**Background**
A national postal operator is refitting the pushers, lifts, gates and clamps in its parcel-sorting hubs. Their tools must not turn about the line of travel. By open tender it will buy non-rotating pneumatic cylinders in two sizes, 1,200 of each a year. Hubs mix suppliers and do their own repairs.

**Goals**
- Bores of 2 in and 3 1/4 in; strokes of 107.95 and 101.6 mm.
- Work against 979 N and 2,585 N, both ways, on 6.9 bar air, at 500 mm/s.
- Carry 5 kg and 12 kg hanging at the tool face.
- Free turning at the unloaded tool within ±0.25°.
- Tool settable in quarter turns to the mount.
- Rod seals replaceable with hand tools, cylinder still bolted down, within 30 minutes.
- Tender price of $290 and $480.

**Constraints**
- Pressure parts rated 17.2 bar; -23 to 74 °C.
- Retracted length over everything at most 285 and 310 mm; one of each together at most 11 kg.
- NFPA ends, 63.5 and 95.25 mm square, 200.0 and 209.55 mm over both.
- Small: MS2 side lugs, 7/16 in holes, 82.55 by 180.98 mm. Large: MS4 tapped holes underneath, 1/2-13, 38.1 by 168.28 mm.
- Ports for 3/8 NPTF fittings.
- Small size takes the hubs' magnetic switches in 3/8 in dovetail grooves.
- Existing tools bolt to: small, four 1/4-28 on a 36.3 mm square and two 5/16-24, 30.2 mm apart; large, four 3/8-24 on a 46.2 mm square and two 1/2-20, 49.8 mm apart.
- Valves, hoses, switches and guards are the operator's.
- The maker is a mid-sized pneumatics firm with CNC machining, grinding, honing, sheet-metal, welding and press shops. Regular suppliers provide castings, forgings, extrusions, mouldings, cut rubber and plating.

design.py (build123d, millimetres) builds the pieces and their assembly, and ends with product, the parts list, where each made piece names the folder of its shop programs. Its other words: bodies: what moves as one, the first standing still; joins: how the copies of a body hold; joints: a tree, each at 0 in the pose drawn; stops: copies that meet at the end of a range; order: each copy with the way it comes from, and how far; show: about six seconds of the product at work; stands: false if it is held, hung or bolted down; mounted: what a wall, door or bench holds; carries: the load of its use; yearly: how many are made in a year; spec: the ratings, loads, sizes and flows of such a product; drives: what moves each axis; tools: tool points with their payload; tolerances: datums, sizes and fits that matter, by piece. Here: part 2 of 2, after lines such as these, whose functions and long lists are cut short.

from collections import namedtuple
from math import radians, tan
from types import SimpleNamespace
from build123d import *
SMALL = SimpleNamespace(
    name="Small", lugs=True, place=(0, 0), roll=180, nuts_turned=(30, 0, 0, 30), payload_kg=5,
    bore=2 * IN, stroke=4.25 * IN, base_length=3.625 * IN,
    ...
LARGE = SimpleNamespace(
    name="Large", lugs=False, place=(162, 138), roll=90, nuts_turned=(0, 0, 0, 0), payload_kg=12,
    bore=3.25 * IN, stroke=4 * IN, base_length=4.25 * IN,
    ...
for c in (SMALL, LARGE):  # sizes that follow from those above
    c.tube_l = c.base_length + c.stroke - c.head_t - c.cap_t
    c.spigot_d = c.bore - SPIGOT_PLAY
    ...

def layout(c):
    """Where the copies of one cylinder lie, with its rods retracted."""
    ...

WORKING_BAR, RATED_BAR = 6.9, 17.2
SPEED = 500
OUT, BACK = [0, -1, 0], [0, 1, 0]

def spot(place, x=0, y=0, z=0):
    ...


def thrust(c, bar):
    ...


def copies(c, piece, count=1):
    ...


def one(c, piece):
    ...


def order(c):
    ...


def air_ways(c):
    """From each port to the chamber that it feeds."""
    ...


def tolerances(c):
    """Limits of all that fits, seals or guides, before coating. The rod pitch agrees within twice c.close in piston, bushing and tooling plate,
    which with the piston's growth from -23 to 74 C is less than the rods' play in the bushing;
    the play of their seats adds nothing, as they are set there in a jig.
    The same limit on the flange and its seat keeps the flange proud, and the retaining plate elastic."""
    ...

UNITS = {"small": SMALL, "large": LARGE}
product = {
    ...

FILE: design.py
    # Pushing, without seal friction; the pull is less by the rods' area, 11 to 13 per cent
    "drives": [{"joint": f"{n} stroke", "by": [one(c, "tube"), one(c, "piston")], "rated": thrust(c, WORKING_BAR),
                "peak": thrust(c, RATED_BAR), "speed": SPEED, "brake": False} for n, c in UNITS.items()],
    "tools": [{"on": one(c, "tooling plate"), "at": spot(layout(c).plate, z=c.plate_t), "payload_kg": c.payload_kg} for c in UNITS.values()],
    "order": order(LARGE) + order(SMALL),
    "show": [{"move": {"small stroke": SMALL.stroke}, "seconds": 1.2}, {"move": {"large stroke": LARGE.stroke}, "seconds": 1.2},
             {"move": {"small stroke": 0}, "seconds": 1}, {"move": {"large stroke": 0}, "seconds": 1},
             {"move": {"small stroke": SMALL.stroke, "large stroke": LARGE.stroke}, "seconds": 1},
             {"move": {"small stroke": 0, "large stroke": 0}, "seconds": 1}],
    "carries": [{"on": copies(c, "tooling plate"), "newtons": round(9.81 * c.payload_kg)} for c in UNITS.values()],
    "tolerances": {**tolerances(SMALL), **tolerances(LARGE)},
    "stands": False,
    # The small unit is bolted down by its lugs (NFPA MS2), the large one by its four tapped holes (NFPA MS4)
    "mounted": [one(c, end) for c in UNITS.values() for end in ("head", "cap")],
    "spec": {"grams": 9400,
             "celsius": [-23, 74],
             "mates": [[one(c, end), "NPT 3/8"] for c in UNITS.values() for end in ("head", "cap")],  # the fittings' thread, NPTF
             "work": [{"drive": f"{n} stroke", "by": "fluid", "out": f"{n} stroke", "travel": c.stroke,
                       "newtons": round(0.7 * thrust(c, WORKING_BAR)), "rated": thrust(c, WORKING_BAR)} for n, c in UNITS.items()],
             "loads": [load for c in UNITS.values() for load in (
                 {"in": one(c, "tube"), "bar": RATED_BAR},
                 {"on": one(c, "tooling plate"), "newtons": thrust(c, RATED_BAR), "way": BACK, "at": spot(layout(c).plate, z=c.strap_at)})],
             "flows": air_ways(SMALL) + air_ways(LARGE)},
}
